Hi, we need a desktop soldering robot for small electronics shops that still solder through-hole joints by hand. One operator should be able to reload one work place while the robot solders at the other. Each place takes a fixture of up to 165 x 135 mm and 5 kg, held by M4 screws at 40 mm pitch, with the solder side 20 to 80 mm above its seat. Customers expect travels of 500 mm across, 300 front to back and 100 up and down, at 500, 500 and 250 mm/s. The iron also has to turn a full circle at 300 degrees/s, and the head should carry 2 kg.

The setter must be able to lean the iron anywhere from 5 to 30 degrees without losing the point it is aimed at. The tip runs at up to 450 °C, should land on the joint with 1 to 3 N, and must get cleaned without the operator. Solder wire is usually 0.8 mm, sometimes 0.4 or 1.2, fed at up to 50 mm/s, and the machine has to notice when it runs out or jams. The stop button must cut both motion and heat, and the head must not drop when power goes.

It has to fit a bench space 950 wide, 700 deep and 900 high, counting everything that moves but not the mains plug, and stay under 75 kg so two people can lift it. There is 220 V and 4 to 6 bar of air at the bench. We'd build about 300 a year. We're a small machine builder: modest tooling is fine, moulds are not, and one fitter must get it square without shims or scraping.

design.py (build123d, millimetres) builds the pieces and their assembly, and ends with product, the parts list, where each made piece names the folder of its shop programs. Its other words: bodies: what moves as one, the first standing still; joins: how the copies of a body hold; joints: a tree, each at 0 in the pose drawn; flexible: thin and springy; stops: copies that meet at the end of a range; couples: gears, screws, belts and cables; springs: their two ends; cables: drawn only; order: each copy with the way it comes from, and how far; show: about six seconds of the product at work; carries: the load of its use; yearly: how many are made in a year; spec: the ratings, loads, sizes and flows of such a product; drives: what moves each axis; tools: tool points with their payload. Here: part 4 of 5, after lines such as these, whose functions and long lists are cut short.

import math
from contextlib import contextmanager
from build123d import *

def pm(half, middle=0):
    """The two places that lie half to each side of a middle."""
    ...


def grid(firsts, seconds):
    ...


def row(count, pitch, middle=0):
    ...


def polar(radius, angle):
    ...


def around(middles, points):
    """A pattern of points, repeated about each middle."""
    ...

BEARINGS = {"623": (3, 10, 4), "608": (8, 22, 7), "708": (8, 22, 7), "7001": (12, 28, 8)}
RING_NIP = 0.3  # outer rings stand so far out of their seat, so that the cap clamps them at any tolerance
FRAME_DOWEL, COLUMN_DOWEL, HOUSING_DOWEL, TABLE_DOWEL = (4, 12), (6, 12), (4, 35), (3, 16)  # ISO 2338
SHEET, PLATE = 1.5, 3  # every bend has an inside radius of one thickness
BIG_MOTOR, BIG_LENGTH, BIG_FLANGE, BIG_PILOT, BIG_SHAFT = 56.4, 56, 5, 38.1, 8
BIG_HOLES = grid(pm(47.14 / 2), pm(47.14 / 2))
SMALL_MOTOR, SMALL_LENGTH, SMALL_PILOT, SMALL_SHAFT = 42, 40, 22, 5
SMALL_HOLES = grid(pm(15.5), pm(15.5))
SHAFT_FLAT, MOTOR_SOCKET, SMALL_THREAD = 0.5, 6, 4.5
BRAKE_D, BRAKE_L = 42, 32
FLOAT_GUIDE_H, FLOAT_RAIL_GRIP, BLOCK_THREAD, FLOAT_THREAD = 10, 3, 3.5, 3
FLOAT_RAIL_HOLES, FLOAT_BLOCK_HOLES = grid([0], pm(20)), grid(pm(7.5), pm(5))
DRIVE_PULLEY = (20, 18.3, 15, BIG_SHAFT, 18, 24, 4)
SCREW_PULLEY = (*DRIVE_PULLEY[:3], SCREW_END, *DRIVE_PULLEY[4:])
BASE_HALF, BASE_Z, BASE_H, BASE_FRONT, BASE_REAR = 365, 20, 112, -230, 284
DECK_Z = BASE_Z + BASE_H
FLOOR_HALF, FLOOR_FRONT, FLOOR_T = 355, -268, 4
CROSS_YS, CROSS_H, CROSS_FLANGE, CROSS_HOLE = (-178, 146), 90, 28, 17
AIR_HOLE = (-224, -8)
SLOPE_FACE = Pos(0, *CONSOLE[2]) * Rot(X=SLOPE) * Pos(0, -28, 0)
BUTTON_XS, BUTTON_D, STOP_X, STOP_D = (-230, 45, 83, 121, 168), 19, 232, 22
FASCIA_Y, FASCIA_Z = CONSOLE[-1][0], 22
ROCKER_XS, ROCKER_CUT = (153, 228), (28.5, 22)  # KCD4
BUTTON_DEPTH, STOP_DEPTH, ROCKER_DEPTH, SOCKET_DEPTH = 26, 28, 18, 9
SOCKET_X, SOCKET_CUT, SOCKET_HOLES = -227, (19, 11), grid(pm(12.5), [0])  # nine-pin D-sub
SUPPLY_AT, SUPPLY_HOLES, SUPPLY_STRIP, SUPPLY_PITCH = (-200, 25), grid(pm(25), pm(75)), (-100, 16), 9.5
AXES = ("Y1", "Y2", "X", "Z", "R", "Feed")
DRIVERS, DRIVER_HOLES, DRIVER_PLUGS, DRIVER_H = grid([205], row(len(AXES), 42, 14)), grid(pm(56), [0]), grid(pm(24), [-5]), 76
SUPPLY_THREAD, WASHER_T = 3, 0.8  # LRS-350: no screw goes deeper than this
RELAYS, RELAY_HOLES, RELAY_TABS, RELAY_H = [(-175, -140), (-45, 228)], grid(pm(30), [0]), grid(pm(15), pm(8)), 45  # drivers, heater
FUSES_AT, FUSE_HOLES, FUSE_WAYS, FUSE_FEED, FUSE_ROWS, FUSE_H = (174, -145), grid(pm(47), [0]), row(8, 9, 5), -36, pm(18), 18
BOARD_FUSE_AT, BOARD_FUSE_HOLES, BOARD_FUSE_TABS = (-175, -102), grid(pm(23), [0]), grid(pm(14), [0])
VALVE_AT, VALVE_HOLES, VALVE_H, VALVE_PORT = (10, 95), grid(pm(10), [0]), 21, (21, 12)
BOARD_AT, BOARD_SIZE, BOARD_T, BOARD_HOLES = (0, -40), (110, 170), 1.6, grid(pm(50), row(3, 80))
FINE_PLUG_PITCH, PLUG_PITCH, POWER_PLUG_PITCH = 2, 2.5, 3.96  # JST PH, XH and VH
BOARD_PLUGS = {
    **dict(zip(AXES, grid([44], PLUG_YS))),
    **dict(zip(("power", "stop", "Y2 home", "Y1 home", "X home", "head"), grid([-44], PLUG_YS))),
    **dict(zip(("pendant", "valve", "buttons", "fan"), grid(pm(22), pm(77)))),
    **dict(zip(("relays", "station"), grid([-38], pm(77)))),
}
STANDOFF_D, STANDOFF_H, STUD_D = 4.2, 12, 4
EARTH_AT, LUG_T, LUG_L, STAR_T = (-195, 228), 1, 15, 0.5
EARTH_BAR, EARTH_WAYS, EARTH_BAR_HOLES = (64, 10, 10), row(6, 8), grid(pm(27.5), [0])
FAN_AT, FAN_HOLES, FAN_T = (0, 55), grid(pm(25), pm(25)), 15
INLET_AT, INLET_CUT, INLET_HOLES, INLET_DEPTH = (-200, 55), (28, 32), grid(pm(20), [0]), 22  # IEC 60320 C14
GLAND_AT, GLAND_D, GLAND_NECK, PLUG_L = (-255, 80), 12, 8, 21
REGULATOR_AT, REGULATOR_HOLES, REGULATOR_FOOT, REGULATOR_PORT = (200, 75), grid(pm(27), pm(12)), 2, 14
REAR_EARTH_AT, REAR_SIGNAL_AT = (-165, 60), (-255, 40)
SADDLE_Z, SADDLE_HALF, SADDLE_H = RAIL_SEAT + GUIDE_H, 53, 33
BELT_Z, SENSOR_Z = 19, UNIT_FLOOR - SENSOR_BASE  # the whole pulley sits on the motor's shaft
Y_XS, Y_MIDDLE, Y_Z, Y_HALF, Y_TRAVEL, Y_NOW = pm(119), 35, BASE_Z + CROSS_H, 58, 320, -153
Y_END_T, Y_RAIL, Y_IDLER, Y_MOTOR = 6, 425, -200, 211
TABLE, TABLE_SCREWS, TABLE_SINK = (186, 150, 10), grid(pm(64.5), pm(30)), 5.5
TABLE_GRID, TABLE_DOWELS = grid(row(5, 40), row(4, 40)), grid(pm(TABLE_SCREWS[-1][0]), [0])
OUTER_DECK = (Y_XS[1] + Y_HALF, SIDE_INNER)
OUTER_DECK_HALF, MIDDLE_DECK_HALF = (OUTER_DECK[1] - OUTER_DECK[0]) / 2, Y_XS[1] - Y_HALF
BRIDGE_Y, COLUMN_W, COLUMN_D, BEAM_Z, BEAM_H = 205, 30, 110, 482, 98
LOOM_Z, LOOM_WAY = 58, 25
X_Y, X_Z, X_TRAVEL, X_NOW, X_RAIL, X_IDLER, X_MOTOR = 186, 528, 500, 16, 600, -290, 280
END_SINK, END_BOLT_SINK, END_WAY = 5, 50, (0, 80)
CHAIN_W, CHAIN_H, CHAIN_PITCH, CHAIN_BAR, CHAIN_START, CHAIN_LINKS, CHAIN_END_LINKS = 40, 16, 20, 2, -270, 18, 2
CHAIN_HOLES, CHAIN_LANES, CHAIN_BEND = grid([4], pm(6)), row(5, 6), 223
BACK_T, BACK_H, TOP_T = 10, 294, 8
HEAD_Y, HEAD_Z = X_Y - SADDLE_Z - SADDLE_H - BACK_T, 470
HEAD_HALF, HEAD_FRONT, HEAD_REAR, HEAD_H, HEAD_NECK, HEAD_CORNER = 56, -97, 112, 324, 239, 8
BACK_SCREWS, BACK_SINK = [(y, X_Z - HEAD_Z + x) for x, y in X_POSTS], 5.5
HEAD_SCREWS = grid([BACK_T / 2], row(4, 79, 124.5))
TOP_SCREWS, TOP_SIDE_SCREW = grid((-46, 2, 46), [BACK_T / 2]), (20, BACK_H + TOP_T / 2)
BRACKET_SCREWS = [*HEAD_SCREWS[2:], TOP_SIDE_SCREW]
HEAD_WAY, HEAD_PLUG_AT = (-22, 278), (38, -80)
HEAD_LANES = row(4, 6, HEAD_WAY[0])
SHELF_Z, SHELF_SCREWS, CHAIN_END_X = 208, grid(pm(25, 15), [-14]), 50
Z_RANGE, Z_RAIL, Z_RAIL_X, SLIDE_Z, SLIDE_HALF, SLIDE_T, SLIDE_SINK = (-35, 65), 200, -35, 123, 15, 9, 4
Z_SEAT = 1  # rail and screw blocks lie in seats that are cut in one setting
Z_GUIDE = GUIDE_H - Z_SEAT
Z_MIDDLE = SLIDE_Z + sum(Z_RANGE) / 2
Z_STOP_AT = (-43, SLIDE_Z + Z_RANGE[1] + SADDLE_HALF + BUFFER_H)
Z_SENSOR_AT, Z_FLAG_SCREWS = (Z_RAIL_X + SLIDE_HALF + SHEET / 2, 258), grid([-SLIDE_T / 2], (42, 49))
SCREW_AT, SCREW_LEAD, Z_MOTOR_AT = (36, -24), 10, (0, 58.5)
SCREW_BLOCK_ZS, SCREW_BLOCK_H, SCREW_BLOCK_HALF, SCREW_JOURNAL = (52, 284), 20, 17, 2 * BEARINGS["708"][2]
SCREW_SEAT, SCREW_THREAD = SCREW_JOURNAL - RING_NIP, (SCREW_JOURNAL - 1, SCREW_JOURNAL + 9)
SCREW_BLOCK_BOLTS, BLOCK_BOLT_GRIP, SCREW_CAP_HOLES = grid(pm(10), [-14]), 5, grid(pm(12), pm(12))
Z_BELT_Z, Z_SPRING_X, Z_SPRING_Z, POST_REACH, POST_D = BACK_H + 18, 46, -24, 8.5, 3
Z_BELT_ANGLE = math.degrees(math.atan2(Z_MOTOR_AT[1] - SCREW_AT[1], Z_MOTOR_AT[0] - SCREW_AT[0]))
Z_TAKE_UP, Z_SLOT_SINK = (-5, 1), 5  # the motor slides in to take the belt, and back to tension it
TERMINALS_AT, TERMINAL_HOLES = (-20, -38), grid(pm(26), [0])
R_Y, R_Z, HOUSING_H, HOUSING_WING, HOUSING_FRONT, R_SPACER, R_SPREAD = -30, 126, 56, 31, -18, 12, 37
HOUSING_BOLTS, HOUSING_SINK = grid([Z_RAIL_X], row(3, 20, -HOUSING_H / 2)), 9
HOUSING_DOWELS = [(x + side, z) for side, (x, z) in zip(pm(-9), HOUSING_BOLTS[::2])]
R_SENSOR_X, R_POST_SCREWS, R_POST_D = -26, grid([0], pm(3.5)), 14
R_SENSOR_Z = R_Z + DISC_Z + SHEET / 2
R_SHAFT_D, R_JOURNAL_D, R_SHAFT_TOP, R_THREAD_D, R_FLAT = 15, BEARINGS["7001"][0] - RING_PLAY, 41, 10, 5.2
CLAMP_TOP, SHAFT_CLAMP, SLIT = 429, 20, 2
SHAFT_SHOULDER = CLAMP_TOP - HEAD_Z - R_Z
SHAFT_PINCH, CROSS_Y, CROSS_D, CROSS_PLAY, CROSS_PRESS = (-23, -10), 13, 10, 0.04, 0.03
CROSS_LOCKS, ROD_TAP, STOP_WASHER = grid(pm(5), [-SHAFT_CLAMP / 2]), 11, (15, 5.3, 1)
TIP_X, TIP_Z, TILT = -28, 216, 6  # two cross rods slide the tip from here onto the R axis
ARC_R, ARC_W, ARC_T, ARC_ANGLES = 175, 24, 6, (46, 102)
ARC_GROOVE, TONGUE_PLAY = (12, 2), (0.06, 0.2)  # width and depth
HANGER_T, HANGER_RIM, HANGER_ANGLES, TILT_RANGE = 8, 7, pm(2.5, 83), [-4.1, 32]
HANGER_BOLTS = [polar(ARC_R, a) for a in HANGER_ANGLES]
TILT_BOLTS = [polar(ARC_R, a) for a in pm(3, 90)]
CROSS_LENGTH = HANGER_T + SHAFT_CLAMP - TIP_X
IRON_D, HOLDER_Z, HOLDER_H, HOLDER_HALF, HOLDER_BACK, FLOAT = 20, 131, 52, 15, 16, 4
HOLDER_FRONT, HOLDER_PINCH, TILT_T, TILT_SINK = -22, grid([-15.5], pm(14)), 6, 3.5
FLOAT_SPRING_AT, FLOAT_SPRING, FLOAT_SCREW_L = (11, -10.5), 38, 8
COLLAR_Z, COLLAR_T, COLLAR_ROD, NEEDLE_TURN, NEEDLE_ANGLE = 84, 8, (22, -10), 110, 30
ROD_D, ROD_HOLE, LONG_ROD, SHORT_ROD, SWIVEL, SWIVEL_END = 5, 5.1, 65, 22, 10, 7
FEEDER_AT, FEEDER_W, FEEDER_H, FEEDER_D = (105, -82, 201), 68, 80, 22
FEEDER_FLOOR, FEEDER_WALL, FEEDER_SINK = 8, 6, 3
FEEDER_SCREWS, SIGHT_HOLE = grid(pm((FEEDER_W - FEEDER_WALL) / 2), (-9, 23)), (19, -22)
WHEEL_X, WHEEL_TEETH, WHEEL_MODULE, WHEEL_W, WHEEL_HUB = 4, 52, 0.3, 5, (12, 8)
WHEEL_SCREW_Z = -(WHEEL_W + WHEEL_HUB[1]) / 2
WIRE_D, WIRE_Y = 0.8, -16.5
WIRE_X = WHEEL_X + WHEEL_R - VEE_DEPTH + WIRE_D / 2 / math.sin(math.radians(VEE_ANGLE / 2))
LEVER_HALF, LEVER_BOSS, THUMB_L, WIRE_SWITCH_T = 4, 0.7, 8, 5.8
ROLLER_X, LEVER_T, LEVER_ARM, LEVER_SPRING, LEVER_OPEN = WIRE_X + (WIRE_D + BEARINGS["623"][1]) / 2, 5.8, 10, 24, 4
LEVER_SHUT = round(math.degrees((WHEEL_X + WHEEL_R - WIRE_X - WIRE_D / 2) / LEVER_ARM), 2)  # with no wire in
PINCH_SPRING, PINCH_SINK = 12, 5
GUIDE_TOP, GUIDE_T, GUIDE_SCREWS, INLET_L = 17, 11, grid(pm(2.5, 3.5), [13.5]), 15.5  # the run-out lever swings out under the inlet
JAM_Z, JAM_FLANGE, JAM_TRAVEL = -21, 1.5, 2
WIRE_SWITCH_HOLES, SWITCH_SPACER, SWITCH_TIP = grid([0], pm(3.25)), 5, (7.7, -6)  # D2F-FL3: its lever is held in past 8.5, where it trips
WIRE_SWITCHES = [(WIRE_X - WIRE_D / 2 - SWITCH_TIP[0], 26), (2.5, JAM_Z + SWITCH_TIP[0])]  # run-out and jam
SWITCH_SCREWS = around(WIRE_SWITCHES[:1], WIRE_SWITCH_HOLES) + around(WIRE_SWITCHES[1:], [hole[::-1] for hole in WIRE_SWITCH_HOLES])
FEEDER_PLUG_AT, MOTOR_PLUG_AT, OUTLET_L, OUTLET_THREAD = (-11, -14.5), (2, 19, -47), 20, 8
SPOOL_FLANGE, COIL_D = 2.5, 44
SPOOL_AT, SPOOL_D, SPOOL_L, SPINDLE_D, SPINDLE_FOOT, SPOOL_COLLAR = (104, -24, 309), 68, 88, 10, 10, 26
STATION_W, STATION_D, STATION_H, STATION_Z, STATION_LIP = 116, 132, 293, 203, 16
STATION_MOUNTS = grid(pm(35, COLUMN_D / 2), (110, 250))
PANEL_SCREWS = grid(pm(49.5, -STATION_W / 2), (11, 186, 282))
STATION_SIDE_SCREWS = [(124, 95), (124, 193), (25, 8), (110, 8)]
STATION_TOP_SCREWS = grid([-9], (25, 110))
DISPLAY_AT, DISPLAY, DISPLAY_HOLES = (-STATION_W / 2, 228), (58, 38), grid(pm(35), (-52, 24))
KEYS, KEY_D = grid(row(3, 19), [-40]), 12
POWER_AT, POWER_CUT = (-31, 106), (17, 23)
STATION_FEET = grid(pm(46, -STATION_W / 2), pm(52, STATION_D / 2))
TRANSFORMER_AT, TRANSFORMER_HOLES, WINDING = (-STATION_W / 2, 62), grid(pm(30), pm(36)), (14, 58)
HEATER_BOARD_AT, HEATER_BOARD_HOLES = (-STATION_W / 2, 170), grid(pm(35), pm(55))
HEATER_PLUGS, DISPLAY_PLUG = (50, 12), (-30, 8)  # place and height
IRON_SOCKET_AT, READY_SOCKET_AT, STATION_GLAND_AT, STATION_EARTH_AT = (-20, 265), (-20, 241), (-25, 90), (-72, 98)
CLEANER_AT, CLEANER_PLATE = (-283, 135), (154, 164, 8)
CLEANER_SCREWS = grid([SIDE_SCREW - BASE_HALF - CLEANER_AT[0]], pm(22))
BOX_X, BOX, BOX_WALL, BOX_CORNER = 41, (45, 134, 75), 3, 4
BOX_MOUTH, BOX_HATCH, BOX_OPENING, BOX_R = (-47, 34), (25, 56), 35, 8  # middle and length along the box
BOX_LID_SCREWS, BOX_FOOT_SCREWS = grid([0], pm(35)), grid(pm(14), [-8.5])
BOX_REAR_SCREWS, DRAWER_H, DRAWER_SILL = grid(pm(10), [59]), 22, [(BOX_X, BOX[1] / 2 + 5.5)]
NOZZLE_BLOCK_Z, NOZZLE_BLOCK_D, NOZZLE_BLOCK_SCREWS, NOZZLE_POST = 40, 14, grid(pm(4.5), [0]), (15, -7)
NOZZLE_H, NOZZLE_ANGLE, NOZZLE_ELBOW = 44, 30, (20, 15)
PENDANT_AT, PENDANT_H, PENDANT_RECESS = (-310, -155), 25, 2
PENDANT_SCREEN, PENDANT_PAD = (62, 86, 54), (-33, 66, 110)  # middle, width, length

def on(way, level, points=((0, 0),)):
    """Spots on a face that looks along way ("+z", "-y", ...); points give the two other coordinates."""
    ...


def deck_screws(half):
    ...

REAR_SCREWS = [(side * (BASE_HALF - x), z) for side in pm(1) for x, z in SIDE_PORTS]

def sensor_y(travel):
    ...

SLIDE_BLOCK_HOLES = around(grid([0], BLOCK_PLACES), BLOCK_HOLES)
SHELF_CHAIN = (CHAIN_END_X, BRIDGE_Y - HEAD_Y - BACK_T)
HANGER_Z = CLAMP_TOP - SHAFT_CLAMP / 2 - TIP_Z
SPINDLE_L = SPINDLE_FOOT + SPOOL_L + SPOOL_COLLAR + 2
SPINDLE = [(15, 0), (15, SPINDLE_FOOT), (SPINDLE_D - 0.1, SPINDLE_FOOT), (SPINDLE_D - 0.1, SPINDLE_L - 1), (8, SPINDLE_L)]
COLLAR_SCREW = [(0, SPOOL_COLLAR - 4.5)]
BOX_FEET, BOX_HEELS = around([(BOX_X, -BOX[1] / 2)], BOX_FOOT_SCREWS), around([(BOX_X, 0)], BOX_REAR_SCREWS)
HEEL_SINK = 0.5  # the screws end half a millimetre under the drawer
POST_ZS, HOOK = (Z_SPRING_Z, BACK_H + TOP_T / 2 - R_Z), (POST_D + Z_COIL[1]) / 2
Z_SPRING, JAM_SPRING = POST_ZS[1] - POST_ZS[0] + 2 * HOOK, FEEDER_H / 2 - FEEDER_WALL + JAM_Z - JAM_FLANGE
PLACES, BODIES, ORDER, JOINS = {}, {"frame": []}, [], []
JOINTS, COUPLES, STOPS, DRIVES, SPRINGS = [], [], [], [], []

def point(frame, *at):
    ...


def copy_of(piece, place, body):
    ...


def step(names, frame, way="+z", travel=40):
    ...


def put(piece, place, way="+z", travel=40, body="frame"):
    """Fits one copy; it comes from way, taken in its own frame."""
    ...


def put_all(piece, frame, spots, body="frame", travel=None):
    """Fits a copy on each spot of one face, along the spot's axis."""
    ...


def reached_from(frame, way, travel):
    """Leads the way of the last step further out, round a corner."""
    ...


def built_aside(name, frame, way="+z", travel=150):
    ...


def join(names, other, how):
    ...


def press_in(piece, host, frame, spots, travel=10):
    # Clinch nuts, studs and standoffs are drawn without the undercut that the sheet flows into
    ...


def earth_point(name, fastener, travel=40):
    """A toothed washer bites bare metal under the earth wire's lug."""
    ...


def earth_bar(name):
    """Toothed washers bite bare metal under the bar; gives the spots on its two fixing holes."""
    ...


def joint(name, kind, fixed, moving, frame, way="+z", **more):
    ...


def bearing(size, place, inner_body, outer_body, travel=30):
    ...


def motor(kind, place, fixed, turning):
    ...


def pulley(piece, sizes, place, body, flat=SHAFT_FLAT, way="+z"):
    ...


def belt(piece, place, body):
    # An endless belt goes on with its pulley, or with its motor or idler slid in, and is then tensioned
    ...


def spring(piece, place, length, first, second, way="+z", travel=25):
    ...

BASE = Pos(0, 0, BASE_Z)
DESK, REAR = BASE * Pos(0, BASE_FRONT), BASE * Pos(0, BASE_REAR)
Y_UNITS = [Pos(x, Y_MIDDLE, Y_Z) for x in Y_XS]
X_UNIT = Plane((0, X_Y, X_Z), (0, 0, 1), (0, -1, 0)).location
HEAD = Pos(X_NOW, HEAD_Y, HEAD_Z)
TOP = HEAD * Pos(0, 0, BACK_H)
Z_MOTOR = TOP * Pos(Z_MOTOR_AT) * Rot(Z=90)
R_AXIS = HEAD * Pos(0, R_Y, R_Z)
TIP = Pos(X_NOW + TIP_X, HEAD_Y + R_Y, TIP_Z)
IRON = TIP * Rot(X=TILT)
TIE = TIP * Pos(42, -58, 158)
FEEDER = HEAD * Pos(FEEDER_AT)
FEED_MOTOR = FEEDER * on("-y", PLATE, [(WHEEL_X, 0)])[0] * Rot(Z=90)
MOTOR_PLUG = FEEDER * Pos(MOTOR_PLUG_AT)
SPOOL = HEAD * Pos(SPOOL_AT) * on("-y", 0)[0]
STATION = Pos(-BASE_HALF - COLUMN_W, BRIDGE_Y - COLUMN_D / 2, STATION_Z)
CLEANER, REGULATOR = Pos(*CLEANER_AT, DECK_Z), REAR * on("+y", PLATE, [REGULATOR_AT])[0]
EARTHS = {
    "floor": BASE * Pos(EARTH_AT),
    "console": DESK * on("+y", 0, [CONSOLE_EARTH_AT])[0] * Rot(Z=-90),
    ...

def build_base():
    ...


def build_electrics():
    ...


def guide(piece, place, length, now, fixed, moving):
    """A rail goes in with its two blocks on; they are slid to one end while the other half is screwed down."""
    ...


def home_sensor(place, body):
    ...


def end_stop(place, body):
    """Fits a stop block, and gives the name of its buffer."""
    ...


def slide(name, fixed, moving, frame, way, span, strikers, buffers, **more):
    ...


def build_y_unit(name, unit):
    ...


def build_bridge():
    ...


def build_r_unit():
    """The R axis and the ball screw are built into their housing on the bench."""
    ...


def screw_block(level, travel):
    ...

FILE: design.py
def build_head():
    with built_aside("back plate", HEAD, "-y"):
        put("Back plate", HEAD, body="head")
        lower = screw_block(SCREW_BLOCK_ZS[0], 280)
        shelf = HEAD * Pos(0, BACK_T, SHELF_Z)
        put("Chain bracket", shelf, "+y", body="head")
        put_all("Button screw M4x10", shelf, on("+y", PLATE, SHELF_SCREWS), "head")
    put_all("Cap screw M5x12", HEAD, on("-y", BACK_SINK, BACK_SCREWS), "head", 20)
    put("Chain end", shelf * Pos(SHELF_CHAIN), body="head")
    put_all("Button screw M3x6", shelf * Pos(SHELF_CHAIN), on("+z", CHAIN_BAR, CHAIN_HOLES), "head")

    guide("Z rail", HEAD * on("-y", Z_SEAT, [(Z_RAIL_X, Z_MIDDLE)])[0], Z_RAIL, SLIDE_Z - Z_MIDDLE, "head", "Z slide")
    pads = put_all("Small buffer", lower, on("+z", 0, SCREW_CAP_HOLES[::2]), "head", 10)
    plate = HEAD * Pos(Z_RAIL_X, -Z_GUIDE, SLIDE_Z)
    carriage = put("Z slide", plate, "-y", body="Z slide")
    put_all("Cap screw M3x8", plate, on("-y", SLIDE_SINK - SLIDE_T, SLIDE_BLOCK_HOLES), "Z slide", 15)
    with built_aside("R unit", HEAD, travel=400):
        build_r_unit()
    join(put_all("Housing dowel", R_AXIS, on("-y", HOUSING_FRONT + HOUSING_DOWEL[1], HOUSING_DOWELS), "Z slide", 40), carriage, "press")
    put_all("Cap screw M5x25", R_AXIS, on("-y", HOUSING_FRONT + HOUSING_SINK, HOUSING_BOLTS), "Z slide", 36)
    buffers = [pads[0], end_stop(HEAD * on("-y", 0, [Z_STOP_AT])[0], "head")]
    slide("Z", "head", "Z slide", plate, "+z", Z_RANGE, ["R housing-1", carriage], buffers)
    put("Z flag", plate * Pos(SLIDE_HALF, 0), "-y", 90, "Z slide")
    put_all("Button screw M3x6", plate, on("+x", SLIDE_HALF + SHEET, Z_FLAG_SCREWS), "Z slide")
    post = HEAD * Pos(Z_RAIL_X, -Z_GUIDE - SLIDE_T, R_SENSOR_Z)
    with built_aside("R home sensor", HEAD, "-x", 40):
        put("Sensor post", post, body="Z slide")
        home_sensor(HEAD * on("+x", R_SENSOR_X, [(R_Y, R_SENSOR_Z)])[0] * Rot(Z=90), "Z slide")
    put_all("Cap screw M3x20", post, on("-y", -R_POST_D, R_POST_SCREWS), "Z slide")
    home_sensor(HEAD * on("-y", 0, [Z_SENSOR_AT])[0], "head")

    upper = screw_block(SCREW_BLOCK_ZS[1], 60)
    for depth in (SCREW_SEAT, SCREW_SEAT - SCREW_JOURNAL / 2):
        bearing("708", upper * Pos(0, 0, -depth), "Z screw", "head", 55)
    for level in (0, 4):  # two thin nuts, jammed together
        put("Locknut M8", upper * Pos(0, 0, RING_NIP + level), body="Z screw")
    put("Bearing cap", upper * Pos(0, 0, RING_NIP), body="head")
    put_all("Cap screw M3x8", upper, on("+z", RING_NIP + PLATE, SCREW_CAP_HOLES), "head")
    driven = pulley("Screw pulley", SCREW_PULLEY, HEAD * Pos(*SCREW_AT, Z_BELT_Z), "Z screw")
    with built_aside("Z drive", HEAD):
        stepper = motor("Brake stepper", Z_MOTOR, "head", "Z motor")
        driver = pulley("Drive pulley", DRIVE_PULLEY, Z_MOTOR * Pos(0, 0, Z_BELT_Z - BACK_H), "Z motor")
        put("Top plate", TOP, body="head")
        put_all("Locknut M4", Z_MOTOR, on("+z", TOP_T - Z_SLOT_SINK, BIG_HOLES), "head", 10)
        put_all("Cap screw M4x14", Z_MOTOR, on("-z", -BIG_FLANGE, BIG_HOLES), "head")
        put("Head terminal block", TOP * Pos(TERMINALS_AT), "-z", body="head")
        put_all("Cap screw M3x8", TOP, on("-z", -PLATE, around([TERMINALS_AT], TERMINAL_HOLES)), "head")
    put_all("Cap screw M4x16", TOP, on("+z", TOP_T, TOP_SCREWS), "head")
    loop = belt("Z belt", HEAD * Pos(*SCREW_AT, Z_BELT_Z) * Rot(Z=Z_BELT_ANGLE), "head")
    joint("Z motor", "hinge", "head", "Z motor", Z_MOTOR)
    COUPLES.append({"follows": "Z motor", "drive": "Z screw", "between": [driver, driven], "belt": loop})
    DRIVES.append({"joint": "Z", "by": stepper, "rated": 150, "peak": 650, "speed": 250, "brake": True})  # 0.27 and 1.2 N m
    for body, z in zip(("Z slide", "head"), POST_ZS):
        put_all("Spring post", R_AXIS, on("-y", HOUSING_FRONT, [(Z_SPRING_X, z)]), body, 10)
    spring("Z spring", R_AXIS * Pos(Z_SPRING_X, HOUSING_FRONT - POST_REACH, Z_SPRING_Z - HOOK), Z_SPRING, "Z slide", "head", "+x")

    floor = HEAD * Pos(0, 0, SCREW_BLOCK_ZS[0] - SCREW_BLOCK_H)
    with built_aside("head floor", HEAD, "-z", 110):
        put("Head floor", floor, body="head")
        put_all("Round plug", floor, on("-z", -SHEET, [HEAD_PLUG_AT]), "head", 12)
        put_all("Socket nut", floor, on("+z", 0, [HEAD_PLUG_AT]), "head", 12)
    put_all("Button screw M3x6", floor, on("-z", -SHEET, around([SCREW_AT], SCREW_CAP_HOLES)), "head")
    with built_aside("head cover", HEAD, travel=340):
        cover = put("Head cover", HEAD, body="head")
        join([put("Head lid", HEAD * Pos(0, 0, HEAD_H), travel=90, body="head")], cover, "weld")
    put_all("Button screw M4x8", HEAD, on("-x", -HEAD_HALF, HEAD_SCREWS), "head")
    put_all("Button screw M4x8", HEAD, on("+x", HEAD_HALF, HEAD_SCREWS[:2]), "head")


def jointed_arm(first, side, angle, piece, body):
    """Two swivel blocks and a short rod aim a needle or nozzle; gives its place."""
    second = first * Pos(SWIVEL, side * SWIVEL) * Rot(Y=angle) * Pos(-SWIVEL, 0)
    near, far = on("-x", -ROD_D / 2 - 5), on("+x", SWIVEL + ROD_D / 2 + 5)
    put("Swivel block", second, body=body)
    put(piece, second, travel=50, body=body)
    put_all("Set screw M3x5", second, near, body)
    put("Short rod", first * on("+y", (side * SWIVEL - SHORT_ROD) / 2, [(SWIVEL, 0)])[0], body=body)
    put_all("Set screw M3x5", second, far, body)
    put("Swivel block", first, "-y" if side > 0 else "+y", body=body)
    put_all("Set screw M3x5", first, far, body)
    put("Long rod", first * Pos(0, 0, -SWIVEL_END if side > 0 else SWIVEL_END - LONG_ROD), travel=75, body=body)
    put_all("Set screw M3x5", first, near, body)
    return second


def build_iron():
    clamp, half = R_AXIS * Pos(0, 0, SHAFT_SHOULDER), SHAFT_CLAMP / 2
    hub = put("Shaft clamp", clamp, "-z", 25, "R shaft")
    join([hub], "R shaft-1", "clamp")
    put_all("Set screw M4x5", clamp, on("-x", -R_FLAT - 5, [(0, -half)]), "R shaft")
    put_all("Cap screw M5x20", clamp, on("-x", -half, [SHAFT_PINCH]), "R shaft")
    holder = IRON * Pos(0, 0, HOLDER_Z)
    plate_x = HOLDER_BACK + FLOAT_GUIDE_H
    plate, arc_x = holder * Pos(plate_x, 0), plate_x + TILT_T
    hanger, rod_spots = TIP * Pos(arc_x + ARC_T, 0, HANGER_Z), grid(pm(CROSS_Y), [0])
    with built_aside("hanger with rods", TIP, "+x", 55):
        strap = put("Hanger", hanger, body="hanger")
        rods = put_all("Cross rod", hanger, on("-x", HANGER_T, rod_spots), "hanger", 15)
        join(rods, strap, "press")
    rod_end = hanger * on("-x", HANGER_T - CROSS_LENGTH, rod_spots)[1]
    washer = put("Stop washer", rod_end, body="hanger")
    put("Cap screw M5x10", rod_end * Pos(0, 0, STOP_WASHER[2]), body="hanger")
    locks = put_all("Set screw M5x10", clamp, on("+y", CROSS_Y + (CROSS_D - CROSS_PLAY) / 2 + 10, CROSS_LOCKS), "R shaft")
    with built_aside("iron", TIP, "-x", 80):
        grip = put("Iron holder", holder, body="iron")
        back = holder * on("+x", HOLDER_BACK)[0]
        step([copy_of("Float rail", back, "iron"), copy_of("Float block", back, "arc")], back)
        put_all("Cap screw M3x8", back, on("+z", FLOAT_RAIL_GRIP, FLOAT_RAIL_HOLES), "iron", 15)
        lugs = put("Tilt plate", plate, "+x", body="arc")
        put_all("Cap screw M3x5", plate, on("+x", TILT_T - TILT_SINK, FLOAT_BLOCK_HOLES), "arc", 15)
        seat = holder * Pos(*FLOAT_SPRING_AT, -HOLDER_H / 2)
        spring("Float spring", seat, FLOAT_SPRING, "arc", "iron", travel=HOLDER_H + 40)
        put("Set screw M6x8", seat * Pos(0, 0, FLOAT_SPRING + FLOAT_SCREW_L), travel=50, body="iron")
        arc = put("Arc bracket", TIP * Pos(arc_x, 0), "+x", body="arc")
        put_all("Countersunk screw M4x10", IRON, on("+x", arc_x + ARC_T - ARC_GROOVE[1], TILT_BOLTS), "arc")
        join([put("Soldering iron", IRON, "-z", 90, "iron")], grip, "clamp")
        put_all("Cap screw M4x25", holder, on("-y", -HOLDER_HALF, HOLDER_PINCH), "iron")
        arm = IRON * Rot(Z=NEEDLE_TURN)
        put("Needle collar", arm * Pos(0, 0, COLLAR_Z), "-z", 75, "iron")
        level, (x, y) = COLLAR_Z + COLLAR_T / 2, COLLAR_ROD
        put_all("Cap screw M4x10", arm, on("-x", -IRON_D / 2 - 10, [(0, level)]), "iron")
        put("Tip", IRON, "-z", 15, "iron")
        across, along = polar(1, 90 - NEEDLE_ANGLE)
        with built_aside("needle arm", IRON, "-z"):
            needle = jointed_arm(arm * Pos(x, y, ((x + SWIVEL) * along - SWIVEL) / across), 1, NEEDLE_ANGLE, "Feed needle", "iron")
        put_all("Cap screw M3x18", arm, on("+x", x + ROD_D / 2 + 18, [(y, level)]), "iron")
    bolts = put_all("Cap screw M5x12", TIP, on("-x", arc_x, HANGER_BOLTS), "hanger")
    # Offset and tilt are set by hand, each with its two screws eased
    slide("Offset", "R shaft", "hanger", hanger, "+x", (0, -TIP_X), [strap, washer], [hub, hub], holds_by=[locks[1], rods[1]])
    joint("Tilt", "hinge", "hanger", "arc", TIP, "+x", range=TILT_RANGE, holds_by=[arc, strap])
    STOPS.extend({"joint": "Tilt", "at": at, "between": pair} for at, pair in zip(TILT_RANGE, ([lugs, bolts[1]], [arc, bolts[0]])))
    slide("Float", "arc", "iron", back, "+y", (0, FLOAT), [grip, grip], [lugs, lugs])
    return needle


def build_feeder():
    with built_aside("feeder", HEAD, "+x"):
        put("Feeder bracket", HEAD * Pos(HEAD_HALF, 0, FEEDER_AT[2]), body="head")
        put_all("Round plug", MOTOR_PLUG, on("-z", 0), "head", 12)
        put("Socket nut", MOTOR_PLUG * Pos(0, 0, PLATE), travel=FEEDER_H + 10, body="head")
        with built_aside("feed motor", FEED_MOTOR, "-z", 30):
            stepper = motor("Stepper 42", FEED_MOTOR, "head", "feed wheel")
            hub = FEED_MOTOR * Pos(0, 0, PLATE - WIRE_Y)
            wheel = put("Feed wheel", hub, body="feed wheel")
            put_all("Set screw M3x4", hub, on("+x", SMALL_SHAFT / 2 - SHAFT_FLAT + 4, [(0, WHEEL_SCREW_Z)]), "feed wheel")
        outlet = FEEDER * on("-z", -FEEDER_H / 2, [(WIRE_X, WIRE_Y)])[0]
        with built_aside("feeder body with outlet", FEEDER, "-y", 40):
            case = put("Feeder body", FEEDER, body="head")
            spring("Jam spring", FEEDER * Pos(WIRE_X, WIRE_Y, FEEDER_WALL - FEEDER_H / 2), JAM_SPRING, "head", "wire outlet", "-y")
            stem = put("Wire outlet", outlet, "-z", 27, "wire outlet")
            reached_from(FEEDER, "-y", 20)
            union = put("Tube nut", outlet, body="wire outlet")
        put_all("Cap screw M3x12", FEEDER, on("-y", FEEDER_SINK - FEEDER_FLOOR, around([(WHEEL_X, 0)], SMALL_HOLES)), "head", 30)
        pivot = FEEDER * Pos(ROLLER_X, -FEEDER_FLOOR, -LEVER_ARM)
        lever = put("Pinch lever", pivot, "-y", body="pinch lever")
        put_all("Pivot screw", pivot, on("-y", 0), "head", 25)
        axle = pivot * on("-y", -LEVER_T - LEVER_BOSS, [(0, LEVER_ARM)])[0]
        roller = bearing("623", axle, "pinch lever", "pinch roller")[1]
        put_all("Cap screw M3x10", axle, on("+z", BEARINGS["623"][2]), "pinch lever")
        seat = pivot * on("+x", LEVER_HALF - PINCH_SINK, [(-LEVER_T / 2, LEVER_SPRING)])[0]
        spring("Pinch spring", seat, PINCH_SPRING, "pinch lever", "head")
        put("Thumb screw", seat * Pos(0, 0, PINCH_SPRING + THUMB_L), body="head")
        join(put_all("Wire inlet", FEEDER, on("+z", FEEDER_H / 2, [(WIRE_X, WIRE_Y)]), "head", 20), case, "press")
        put("Wire guide", FEEDER * Pos(0, -FEEDER_FLOOR), "-y", body="head")
        put_all("Cap screw M2x16", FEEDER, on("-y", -FEEDER_FLOOR - GUIDE_T, GUIDE_SCREWS), "head")
        put_all("Switch spacer", FEEDER, on("-y", -FEEDER_FLOOR, SWITCH_SCREWS), "head", 20)
        level = -FEEDER_FLOOR - SWITCH_SPACER - WIRE_SWITCH_T / 2
        put("Wire switch", FEEDER * on("-y", level, WIRE_SWITCHES)[0], body="head")
        put("Wire switch", FEEDER * on("+y", level, WIRE_SWITCHES)[1] * Rot(Z=90), "-z", body="head")
        put_all("Cap screw M2x16", FEEDER, on("-y", level - WIRE_SWITCH_T / 2, SWITCH_SCREWS), "head")
        put_all("Round plug", FEEDER, on("-z", -FEEDER_H / 2, [FEEDER_PLUG_AT]), "head", 15)
        put("Feeder lid", FEEDER * Pos(0, -FEEDER_D), "-y", body="head")
        put_all("Button screw M3x8", FEEDER, on("-y", -FEEDER_D - PLATE, FEEDER_SCREWS), "head")
        put("Spool spindle", SPOOL, body="head")
        put_all("Cap screw M5x12", SPOOL, on("-z", -PLATE), "head")
    put_all("Button screw M4x12", HEAD, on("+x", HEAD_HALF + PLATE, BRACKET_SCREWS), "head")
    reel = SPOOL * Pos(0, 0, SPINDLE_FOOT)
    step([copy_of("Spool", reel, "spool"), copy_of("Solder coil", reel * Pos(0, 0, SPOOL_FLANGE), "spool")], reel, travel=SPINDLE_L)
    collar = reel * Pos(0, 0, SPOOL_L + 0.2)
    put("Spool collar", collar, body="head")
    put_all("Set screw M3x4", collar, on("+x", SPINDLE[2][0] / 2 + 4, COLLAR_SCREW), "head")
    ORDER.append({"put": [copy_of("Cable tie", TIE, "iron")], "in_place": "tied"})

    joint("Spool", "hinge", "head", "spool", reel, "-z")
    joint("Feed", "hinge", "head", "feed wheel", hub, "-z")
    joint("Pinch", "hinge", "head", "pinch lever", pivot, "+y", range=[LEVER_SHUT, LEVER_OPEN])
    joint("Pinch roller", "hinge", "pinch lever", "pinch roller", axle)
    # The solder wire lies between roller and wheel: it bears the roller, turns it and pulls the spool round
    STOPS.append({"joint": "Pinch", "at": LEVER_SHUT, "between": [roller, wheel]})
    STOPS.append({"joint": "Pinch", "at": LEVER_OPEN, "between": [lever, case]})
    slide("Jam", "head", "wire outlet", outlet, "+z", (0, JAM_TRAVEL), [union, stem], [case, case])
    DRIVES.append({"joint": "Feed", "by": stepper, "rated": 0.25, "peak": 0.4, "speed": 375, "brake": False})


def build_station():
    board = STATION * on("-y", STATION_D - STANDOFF_H, [HEATER_BOARD_AT])[0]
    with built_aside("station chassis", STATION, "-x", 40):
        chassis = put("Station chassis", STATION)
        press_in("Standoff", chassis, board, on("+z", -STANDOFF_H, HEATER_BOARD_HOLES))
        press_in("Clinch nut M3", chassis, STATION, on("+y", 2 * SHEET, PANEL_SCREWS[3:]))
        reached_from(STATION, "-x", 40)
        reached_from(STATION, "-y", 40)
        press_in("Clinch nut M3", chassis, STATION, on("+x", 2 * SHEET - STATION_W, STATION_SIDE_SCREWS))
        press_in("Clinch nut M3", chassis, STATION, on("-z", STATION_H - 2 * SHEET, STATION_TOP_SCREWS))
    put_all("Button screw M4x8", STATION, on("-x", -SHEET, STATION_MOUNTS))
    for at in STATION_FEET:
        join([put("Station foot", STATION * Pos(at), "-z")], chassis, "glue")
    for piece, nut, points in (("Round plug", "Socket nut", [IRON_SOCKET_AT, READY_SOCKET_AT]), ("Cable gland", "Gland nut", [STATION_GLAND_AT])):
        put_all(piece, STATION, on("+y", STATION_D, points), travel=12)
        put_all(nut, STATION, on("-y", STATION_D - SHEET, points), travel=30)
        reached_from(STATION, "-x", STATION_W)
    put_all("Button screw M4x16", EARTHS["chassis"], on("-z", -SHEET, EARTH_BAR_HOLES))
    put_all("Nut M4", EARTHS["chassis"], earth_bar("chassis"), travel=STATION_D)
    put("Heater board", board)
    put_all("Button screw M3x6", board, on("+z", BOARD_T, HEATER_BOARD_HOLES))
    core = STATION * Pos(*TRANSFORMER_AT, SHEET)
    put("Transformer", core, "-y", 110)
    put_all("Button screw M4x8", core, on("-z", -SHEET, TRANSFORMER_HOLES))
    put_all("Nut M4", core, on("+z", SHEET, TRANSFORMER_HOLES), travel=80)
    reached_from(STATION, "-x", STATION_W)
    with built_aside("station cover", STATION, "-x", 130):
        cover = put("Station cover", STATION)
        press_in("Clinch nut M3", cover, STATION, on("+y", 2 * SHEET, PANEL_SCREWS[:3]))
        join([put("Cover stud", EARTHS["cover"] * Pos(0, 0, -SHEET), "-z", 10)], cover, "press")
        earth_point("cover", "Nut M4", STATION_W)
    put_all("Black screw M3x6", STATION, on("-x", -STATION_W, STATION_SIDE_SCREWS))
    put_all("Black screw M3x6", STATION, on("+z", STATION_H, STATION_TOP_SCREWS))
    with built_aside("station front", STATION, "-y", 40):
        panel = put("Station panel", STATION)
        display = STATION * on("-y", STANDOFF_H, [DISPLAY_AT])[0]
        press_in("Panel standoff", panel, display, on("-z", STANDOFF_H, DISPLAY_HOLES))
        join([put("Panel stud", EARTHS["front"] * Pos(0, 0, -SHEET), "-z", 10)], panel, "press")
        earth_point("front", "Nut M4")
        keys = [copy_of("Station key", display * Pos(at), "frame") for at in KEYS]
        step([copy_of("Display board", display, "frame"), *keys], display, "-z")
        put_all("Button screw M3x6", display, on("-z", -BOARD_T, DISPLAY_HOLES))
        join(put_all("Station rocker", STATION, on("-y", 0, [POWER_AT]), travel=25), panel, "snap")
    put_all("Black screw M3x6", STATION, on("-y", 0, PANEL_SCREWS))

def close_base():
    middle = sum(OUTER_DECK) / 2
    for piece, x, half in (("Left deck", -middle, OUTER_DECK_HALF), ("Middle deck", 0, MIDDLE_DECK_HALF), ("Right deck", middle, OUTER_DECK_HALF)):
        put(piece, Pos(x, 0, DECK_Z), "+y", 520)
        put_all("Button screw M3x6", Pos(x, 0, DECK_Z), on("+z", 0, deck_screws(half)))
    press_in("Cable bush", "Left deck-1", BASE, on("+z", BASE_H, [AIR_HOLE]), 15)
    with built_aside("rear panel", REAR, "+y", 40):
        put("Rear panel", REAR)
        for piece, way, level, at, pattern, grip, screw in (
            ("Fan", "-y", 0, FAN_AT, FAN_HOLES, FAN_T, "Cap screw M3x18"),
            ("Mains inlet", "+y", PLATE, INLET_AT, INLET_HOLES, PLATE, "Button screw M3x6"),
            ("Air regulator", "+y", PLATE, REGULATOR_AT, REGULATOR_HOLES, REGULATOR_FOOT, "Button screw M3x6"),
        ):
            place = REAR * on(way, level, [at])[0]
            put(piece, place)
            put_all(screw, place, on("+z", grip, pattern))
        put_all("Cable gland", REAR, on("+y", PLATE, [GLAND_AT]), travel=12)
        put_all("Gland nut", REAR, on("-y", 0, [GLAND_AT]), travel=12)
        put_all("Round plug", REAR, on("+y", PLATE, [REAR_SIGNAL_AT]), travel=12)
        put_all("Socket nut", REAR, on("-y", 0, [REAR_SIGNAL_AT]), travel=12)
        put_all("Button screw M4x8", EARTHS["rear panel"], on("-z", -PLATE))
        earth_point("rear panel", "Nut M4")
    put_all("Button screw M5x12", REAR, on("+y", PLATE, REAR_SCREWS))
    for k, unit in enumerate(Y_UNITS, 1):
        table, body = unit * Pos(0, Y_NOW, SADDLE_Z + SADDLE_H), f"Y{k} table"
        join(put_all("Dowel", table, on("+z", 6 - TABLE_DOWEL[1], TABLE_DOWELS), body, TABLE_DOWEL[1]), f"Y saddle-{k}", "press")
        put("Table", table, body=body)
        put_all("Cap screw M5x12", table, on("+z", TABLE[2] - TABLE_SINK, TABLE_SCREWS), body, 20)


def build_cleaner():
    box = CLEANER * Pos(BOX_X, 0, CLEANER_PLATE[2])
    end = box * Pos(0, -BOX[1] / 2)
    with built_aside("cleaner", CLEANER, travel=100):
        front = put("Cleaner end", end)
        press_in("Clinch nut M3", front, end, on("+y", 0, around([(0, NOZZLE_BLOCK_Z)], NOZZLE_BLOCK_SCREWS)))
        tube = put("Cleaner box", box, "+y")
        join([front], tube, "weld")
        put("Cleaner plate", CLEANER, "-z")
        put_all("Button screw M3x6", CLEANER, on("+z", CLEANER_PLATE[2] + SHEET, BOX_FEET))
        put_all("Countersunk screw M3x10", CLEANER, on("-z", HEEL_SINK, BOX_HEELS))
        join([put("Dross drawer", box * Pos(0, 0, BOX_WALL), "+y", BOX[1] + 20)], tube, "rests")
        put_all("Washer M4", CLEANER, on("+z", CLEANER_PLATE[2], DRAWER_SILL), travel=2)
        reached_from(CLEANER, "+y", 20)
        put_all("Cap screw M4x8", CLEANER, on("+z", CLEANER_PLATE[2] + WASHER_T, DRAWER_SILL))
        lid = box * Pos(0, BOX_HATCH[0], BOX[2])
        put("Cleaner lid", lid)
        put_all("Countersunk screw M3x6", lid, on("+z", PLATE, BOX_LID_SCREWS))
        holder = end * Pos(0, -SHEET, NOZZLE_BLOCK_Z)
        put("Nozzle block", holder, "-y")
        put_all("Cap screw M3x18", holder, on("-y", -NOZZLE_BLOCK_D, NOZZLE_BLOCK_SCREWS))
        with built_aside("nozzle arm", holder):
            nozzle = jointed_arm(holder * Pos(*NOZZLE_POST, NOZZLE_H) * Rot(Z=-90), -1, 90 - NOZZLE_ANGLE, "Air nozzle", "frame")
        put_all("Set screw M3x5", holder, on("+x", NOZZLE_POST[0] + ROD_D / 2 + 5, [(NOZZLE_POST[1], 0)]))
    put_all("Button screw M4x16", CLEANER, on("+z", CLEANER_PLATE[2], CLEANER_SCREWS))
    return nozzle


def lay_pendant():
    """It lies unplugged; a nine-pin lead joins it to the console while points are taught."""
    place = Pos(*PENDANT_AT, DECK_Z)
    case = copy_of("Pendant", place, "frame")
    fronts = (("Pendant screen", PENDANT_SCREEN), ("Pendant keypad", PENDANT_PAD))
    step([case, *(copy_of(piece, place * Pos(0, sizes[0], PENDANT_H - PENDANT_RECESS), "frame") for piece, sizes in fronts)], place)
    for under in ("Left deck-1", "Left side-1", "Console-1"):
        join([case], under, "rests")


build_base()
build_electrics()
build_y_unit("Y1", Y_UNITS[0])
build_y_unit("Y2", Y_UNITS[1])
build_bridge()
build_head()
NEEDLE = build_iron()
build_feeder()
build_station()
close_base()
NOZZLE = build_cleaner()
lay_pendant()


# ================================================================ Cables and tubes
CABLES = []
WIRE, CORE, SIGNAL, LEAD, MOTOR_CABLE, CORD = 1.5, 2.4, 3, 4, 5, 6
SHEATH, GREY, RED, EARTH = "black rubber", "grey plastic", "red plastic", "green-yellow plastic"
MAINS = ("brown plastic", "blue plastic")


def to(**coordinates):
    """A run that changes these coordinates only."""
    return coordinates


def waypoints(way):
    """A way lists points and runs; a frame or a body's name in it holds for those that follow."""
    body, frame, found = "frame", BASE, []
    for item in way:
        if isinstance(item, str):
            body = item
        elif isinstance(item, Location):
            frame = item
        else:
            if isinstance(item, dict):
                item = [item.get(axis, old) for axis, old in zip("xyz", (frame.inverse() * Pos(found[-1][1])).position)]
            found.append((body, (frame * Pos(*item)).position))
    return found


def lay(d, finish, through):
    stations = [[body, point(Pos(at)), point(Pos(along.normalized()))] for body, at, along in through]
    CABLES.append({"d": d, "finish": finish, "through": stations})


def cable(d, finish, *way):
    """Straight runs, joined by bends of a little over three diameters."""
    bodies, spots = zip(*waypoints(way))
    runs = [b - a for a, b in zip(spots, spots[1:])]
    room = [run.length / (1 if k in (0, len(runs) - 1) else 2) - 0.2 for k, run in enumerate(runs)]
    through = [(bodies[0], spots[0], runs[0])]
    for k, (before, after) in enumerate(zip(runs, runs[1:]), 1):
        back = min(max(3.1 * d * math.tan(math.radians(before.get_angle(after)) / 2), 1), *room[k - 1 : k + 1])
        through += [(bodies[k], spots[k] - before.normalized() * back, before), (bodies[k], spots[k] + after.normalized() * back, after)]
    lay(d, finish, [*through, (bodies[-1], spots[-1], runs[-1])])


def hanging(d, finish, *way):
    """A free loop through its points."""
    bodies, spots = zip(*waypoints(way))
    runs = [(b - a).normalized() for a, b in zip(spots, spots[1:])]
    lay(d, finish, zip(bodies, spots, map(Vector.add, runs[:1] + runs, runs + runs[-1:])))


def down_to(x, y, z):
    return to(y=y), to(x=x), to(z=z)


def plug(name):
    return (*around([BOARD_AT], [BOARD_PLUGS[name]])[0], STANDOFF_H - FLOOR_T + BOARD_T)


def terminal(k):
    """The supply's strip: live, neutral, earth, three of 0 V and three of 24 V."""
    return (row(9, SUPPLY_PITCH, SUPPLY_AT[0])[k], SUPPLY_AT[1] + SUPPLY_STRIP[0], SUPPLY_STRIP[1])


def earth_wire(name, terminal, side, *way):
    """An earth wire that ends in a terminal of its own on that earth bar."""
    cable(CORE, EARTH, *way, EARTHS[name], (EARTH_WAYS[terminal], side * 17, STAR_T + EARTH_BAR[2] / 2), to(y=0))


def relay_tabs(k):
    """Coil in and out, contact out and in."""
    return [(*at, RELAY_H) for at in around([RELAYS[k]], RELAY_TABS)]


def fuse_way(x):
    """The 0 V and the 24 V terminal at that place on the fuse block."""
    return [(*at, FUSE_H) for at in around([FUSES_AT], grid([x], FUSE_ROWS))]


def from_lug(name):
    return EARTHS[name], (0, LUG_L, 2.5), to(y=LUG_L + 9)


def wire_mains():
    rocker_y = BASE_FRONT + FASCIA_Y + ROCKER_DEPTH
    inlet_y, gland = BASE_REAR + PLATE - INLET_DEPTH, (GLAND_AT[0], BASE_REAR + PLATE - GLAND_NECK, GLAND_AT[1])
    inside = (STATION_GLAND_AT[0], STATION_D - GLAND_NECK, STATION_GLAND_AT[1])
    for k, (side, colour) in enumerate(zip(pm(1), MAINS)):
        heater, main = (x + 7 * side for x in ROCKER_XS)
        lane, x = 1.5 * side, POWER_AT[0] + 4 * side
        cable(CORE, colour, (INLET_AT[0] + 7 * side, inlet_y, 58), to(y=-243 + lane), to(x=main), to(z=FASCIA_Z - 5), to(y=rocker_y))
        switched = (main, rocker_y, FASCIA_Z + 5), to(y=-250 + lane)
        cable(CORE, colour, *switched, to(z=48), to(x=-100 + lane), to(y=-105 + lane), to(x=terminal(k)[0]), *down_to(*terminal(k))[::2])
        cable(CORE, colour, *switched, to(x=heater, z=FASCIA_Z - 5), to(y=rocker_y))
        to_rear = (heater, rocker_y, FASCIA_Z + 5), to(y=-254), to(z=56 + lane), to(x=-100), to(y=-115), to(x=-222), to(y=185, z=66 + lane)
        to_gland = to(x=gland[0] + lane, y=255, z=gland[2]), to(y=gland[1])
        if k:
            cable(CORE, colour, *to_rear, *to_gland)
        else:  # the live core goes by the heater's stop relay
            contact_out, contact_in = relay_tabs(1)[2:]
            cable(CORE, colour, *to_rear, to(x=-12), *down_to(*contact_in))
            cable(CORE, colour, contact_out, to(z=74), to(y=200), to(x=-222), *to_gland)
        cable(CORE, colour, STATION, (inside[0] + lane, *inside[1:]), to(y=95), (x, 45, POWER_AT[1] + 6), to(y=ROCKER_DEPTH))
        cable(CORE, colour, STATION, (x, ROCKER_DEPTH, POWER_AT[1] - 6), to(y=35), to(z=85), to(x=x - 12, z=70), to(z=SHEET + WINDING[1]))
    cable(CORD, SHEATH, gland, to(y=BASE_REAR + 46), STATION, to(x=inside[0], z=inside[2]), inside)
    earth_wire("floor", 0, 1, (*gland[:2], gland[2] - 2), to(y=258), to(x=-230, z=12))
    earth_wire("floor", 1, -1, terminal(2), to(z=35), to(y=160), to(y=185, z=8))
    earth_wire("floor", 2, 1, (INLET_AT[0], inlet_y, 62), to(y=245))
    earth_wire("floor", 3, -1, *from_lug("console"), BASE, to(y=-125), to(x=-214, y=-100, z=42), to(y=160), to(x=-200, y=185, z=12))
    earth_wire("floor", 5, 1, *from_lug("rear panel"), BASE, to(z=8))
    earth_wire("chassis", 5, -1, STATION, (*inside[:2], inside[2] - 2), to(y=105), to(x=-50, z=81))
    earth_wire("chassis", 0, -1, *from_lug("cover"), STATION, to(x=-92, z=81))
    earth_wire("chassis", 2, -1, *from_lug("front"), STATION, to(y=30), to(x=-76, y=70, z=81))


def wire_station():
    x, (low, high), front = HEATER_BOARD_AT[0], pm(HEATER_PLUGS[0], HEATER_BOARD_AT[1]), STATION_D - STANDOFF_H - BOARD_T - HEATER_PLUGS[1]
    for pole in pm(6, x):
        cable(CORE, RED, STATION, (pole, 89, SHEET + WINDING[1]), to(z=low), to(y=front))
    cable(LEAD, SHEATH, STATION, (x + 8, front, high), to(y=88), to(x=IRON_SOCKET_AT[0], z=IRON_SOCKET_AT[1]), to(y=STATION_D - GLAND_NECK))
    cable(LEAD, GREY, STATION, (x - 8, front, high), to(y=85), (x, 45, DISPLAY_AT[1] + DISPLAY_PLUG[0]), to(y=STANDOFF_H + BOARD_T + DISPLAY_PLUG[1]))
    # The station's contact closes once the tip is at heat, and opens on a heater alarm
    (ready_x, ready_z), (rear_x, rear_z) = READY_SOCKET_AT, REAR_SIGNAL_AT
    cable(SIGNAL, GREY, STATION, (x + 13, front, high), to(y=95), to(x=ready_x, z=ready_z), to(y=STATION_D - GLAND_NECK))
    cable(LEAD, GREY, (rear_x, BASE_REAR + PLATE + PLUG_L, rear_z), to(y=BASE_REAR + 54), STATION, to(x=ready_x, z=ready_z), to(y=STATION_D + PLUG_L))
    board_x, board_y, board_z = plug("station")
    cable(SIGNAL, GREY, (rear_x, BASE_REAR + PLATE - GLAND_NECK, rear_z), to(y=256), to(x=-215, z=26), to(x=-114), to(y=board_y), to(x=board_x), to(z=board_z))


def behind_button(x, depth):
    return DESK * SLOPE_FACE, (x, 0, -depth), to(z=-depth - 9), BASE


def wire_24_volts():
    (coil_in, coil_out, contact_out, contact_in), (heater_in, heater_out, *_) = relay_tabs(0), relay_tabs(1)
    bus, feed = fuse_way(FUSE_FEED)
    cable(LEAD, RED, terminal(8), to(z=68), (*contact_in[:2], 68), contact_in)
    cable(LEAD, RED, contact_out, to(z=72), (*feed[:2], 72), feed)
    cable(LEAD, SHEATH, terminal(3), to(z=78), to(y=-120), to(x=90), (*bus[:2], 78), bus)
    for k, (way, (x, y)) in enumerate(zip(FUSE_WAYS[2:], DRIVERS)):
        for start, colour, pole in zip(fuse_way(way), (SHEATH, RED), (x + 14, x + 9)):
            cable(CORE, colour, start, to(z=85 + 2.5 * k), to(x=pole, y=y + DRIVER_PLUGS[0][1]), to(z=DRIVER_H))
    fuse_in, fuse_out = ((*at, FUSE_H) for at in around([BOARD_FUSE_AT], BOARD_FUSE_TABS))
    x, y, z = plug("power")
    cable(CORE, RED, terminal(6), to(z=38), (*fuse_in[:2], 38), fuse_in)
    for start, colour, pole, level in ((fuse_out, RED, y + POWER_PLUG_PITCH / 2, 60), (terminal(5), SHEATH, y - POWER_PLUG_PITCH / 2, 73)):
        cable(CORE, colour, start, to(z=level), (x, pole, level), to(z=z))
    # The stop loop: from the board's fuse through the button to both coils, and back to the board's enabling transistor
    x, y, z = plug("stop")
    cable(WIRE, RED, *behind_button(STOP_X - 5, STOP_DEPTH), to(z=42), to(x=96, z=50), to(y=-167), to(x=-65), *down_to(x, y + PLUG_PITCH, z))
    cable(WIRE, RED, *behind_button(STOP_X + 5, STOP_DEPTH), to(z=45), to(x=-197, z=55), to(y=-185), (*coil_in[:2], 55), coil_in)
    cable(WIRE, RED, coil_in, to(z=61), to(x=-112, y=-110), to(y=180), (*heater_in[:2], 61), heater_in)
    x, y, z = plug("relays")
    rail_pin, _, coil_pin, heater_pin = row(4, PLUG_PITCH, x)
    cable(WIRE, SHEATH, coil_out, to(z=58), (coil_pin, y, 58), to(z=z))
    cable(WIRE, SHEATH, heater_out, to(z=58), to(x=-85), *down_to(heater_pin, y, z))
    cable(WIRE, RED, fuse_way(FUSE_WAYS[0])[1], to(z=64), (rail_pin, y, 64), to(z=z))


def wire_controls():
    for k, (name, middle) in enumerate(zip(AXES, DRIVERS)):
        socket = around([middle], DRIVER_PLUGS)[0]
        cable(SIGNAL, GREY, plug(name), to(z=22 + 3.2 * k), to(x=92 + 4 * k), to(y=socket[1], z=55), to(z=86), to(x=socket[0]), to(z=DRIVER_H))
    x, y, z = plug("buttons")
    poles, pins = [pole for button in BUTTON_XS for pole in pm(3, button)], row(len(BUTTON_XS) + 1, PLUG_PITCH, x)
    for k, (pole, lane) in enumerate(zip(poles, row(len(poles), WIRE))):
        colour, pin = (SHEATH, pins[-1]) if k % 2 else (GREY, pins[k // 2])
        cable(WIRE, colour, *behind_button(pole, BUTTON_DEPTH), to(z=48 - WIRE * k), to(x=lane, z=52), to(y=-168), to(x=pin, y=-140), to(y=y), to(z=z))
    cable(SIGNAL, GREY, *behind_button(STOP_X, STOP_DEPTH), to(z=44), to(x=100, z=52), to(y=-170), to(x=-68), *down_to(*plug("stop")))
    x, y, z = plug("pendant")
    cable(LEAD, GREY, (SOCKET_X, BASE_FRONT + FASCIA_Y + SOCKET_DEPTH, FASCIA_Z), to(y=-256), to(x=-60, z=44), to(x=-4), to(y=-170), to(x=x, y=-145), to(y=y), to(z=z))
    for name, x, lane in (("Y1 home", Y_XS[0], -96), ("Y2 home", Y_XS[1], -74)):
        cable(SIGNAL, GREY, (x, Y_MIDDLE + sensor_y(Y_TRAVEL), CROSS_H + SENSOR_Z), to(z=36), to(x=lane), *down_to(*plug(name)))
    x, y, z = plug("valve")
    cable(LEAD, SHEATH, (x, VALVE_AT[1] - 11, 26), to(y=y), to(z=z))
    x, y, z = plug("fan")
    cable(LEAD, SHEATH, (x - 4, BASE_REAR - FAN_T, FAN_AT[1] - 26), to(x=x, y=y), to(z=z))


def from_driver(name):
    """Over the rear cross member, and down behind it."""
    k = AXES.index(name)
    x, y = DRIVERS[k]
    lane = x + 24 + 6 * k
    return (x + 33, y + DRIVER_PLUGS[1][1], DRIVER_H), to(z=100), to(x=lane, y=CROSS_YS[1]), to(y=190 + 6 * (k // 3)), to(z=22 + 6 * (k % 3))


def up_the_column(angle, top):
    """Through the left side member and up the column, in one of six lanes."""
    across, along = polar(6, angle)
    entry = to(x=-228), (-262, BRIDGE_Y + along, LOOM_Z - 2 + across)
    return *entry, to(x=across - BASE_HALF - COLUMN_W / 2), to(z=top - BASE_Z)


CHAIN_Z, CHAIN_TOP = BEAM_Z + BEAM_H + CHAIN_H / 2, SHELF_Z + CHAIN_H / 2


def round_the_bend(lane):
    """The chain's free length, from its resting run to its end on the head."""
    radius = (HEAD_Z + CHAIN_TOP - CHAIN_Z) / 2
    corners = [(x, lane, z) for x, z in (polar(radius / math.cos(math.radians(15)), a) for a in row(6, 30))]
    return Pos(CHAIN_BEND, BRIDGE_Y, CHAIN_Z + radius), *corners[:3], "head", *corners[3:], HEAD


def to_the_head(angle, lane):
    return *up_the_column(angle, CHAIN_Z), to(x=CHAIN_START - 8, y=BRIDGE_Y + lane), *round_the_bend(lane)


def past_the_brake(lane):
    return to(x=CHAIN_END_X - 4), to(x=BRAKE_D / 2, y=BRIDGE_Y - HEAD_Y + lane + 7)


def through_back_plate(lane, x):
    return *past_the_brake(lane), to(x=x - 16), to(y=2 * BACK_T), to(x=x, z=HEAD_WAY[1])


def wire_axes():
    reach, level = BIG_MOTOR / 2 + MOTOR_SOCKET, MOTOR_SOCKET - BIG_LENGTH
    socket = (0, -reach - 22, level), to(y=-reach)
    for name, unit in zip(("Y1", "Y2"), Y_UNITS):
        cable(MOTOR_CABLE, SHEATH, *from_driver(name), unit * Pos(0, Y_MOTOR), to(x=80), (40, *socket[0][1:]), *socket)
    side_way = BEAM_Z + END_WAY[1]
    cable(MOTOR_CABLE, SHEATH, *from_driver("X"), *up_the_column(-30, side_way), X_UNIT * Pos(0, X_MOTOR), to(y=socket[0][1]), *socket)
    for name, d, z, way in (
        ("X home", SIGNAL, 26, (*up_the_column(30, side_way), X_UNIT, to(y=sensor_y(X_TRAVEL)), to(x=0), to(z=SENSOR_Z))),
        ("head", MOTOR_CABLE, 42, (*to_the_head(-150, CHAIN_LANES[1]), *through_back_plate(CHAIN_LANES[1], HEAD_LANES[3]), to(y=TERMINALS_AT[1] + 7))),
    ):
        cable(d, GREY, plug(name), to(z=z), to(x=-108), to(y=160), to(x=-185), to(x=-210, y=200), *way)
    cable(MOTOR_CABLE, SHEATH, *from_driver("Z"), *to_the_head(90, CHAIN_LANES[3]), *past_the_brake(CHAIN_LANES[3]),
          to(x=-50.5, z=BACK_H + level), to(y=Z_MOTOR_AT[1]), to(x=-reach))
    cable(MOTOR_CABLE, SHEATH, *from_driver("R"), *to_the_head(150, CHAIN_LANES[2]), *through_back_plate(CHAIN_LANES[2], HEAD_LANES[2]), to(y=TERMINALS_AT[1] + 7))
    reach, level = SMALL_MOTOR / 2 + MOTOR_SOCKET, MOTOR_SOCKET - SMALL_LENGTH
    cable(MOTOR_CABLE, SHEATH, *from_driver("Feed"), *to_the_head(-90, CHAIN_LANES[0]), to(x=30), to(y=36), to(x=82), (74, 0, 156),
          MOTOR_PLUG, (-18, 28, -PLUG_L - 16), to(x=0, y=0), to(z=-PLUG_L))
    cable(SIGNAL, SHEATH, "head", FEED_MOTOR, (0, reach, level), to(y=reach + 12), MOTOR_PLUG, to(z=GLAND_NECK + 10), to(x=0, y=0), to(z=GLAND_NECK))
    # One chain of 40 links joins beam and head; the 20 that roll are drawn as two side bands
    for lane in pm(CHAIN_W / 2 - 1.5):
        rest = (CHAIN_START + CHAIN_LINKS * CHAIN_PITCH, BRIDGE_Y + lane, CHAIN_Z - BASE_Z)
        cable(CORD, "black plastic", rest, *round_the_bend(lane), to(x=CHAIN_END_X + CHAIN_END_LINKS * CHAIN_PITCH))
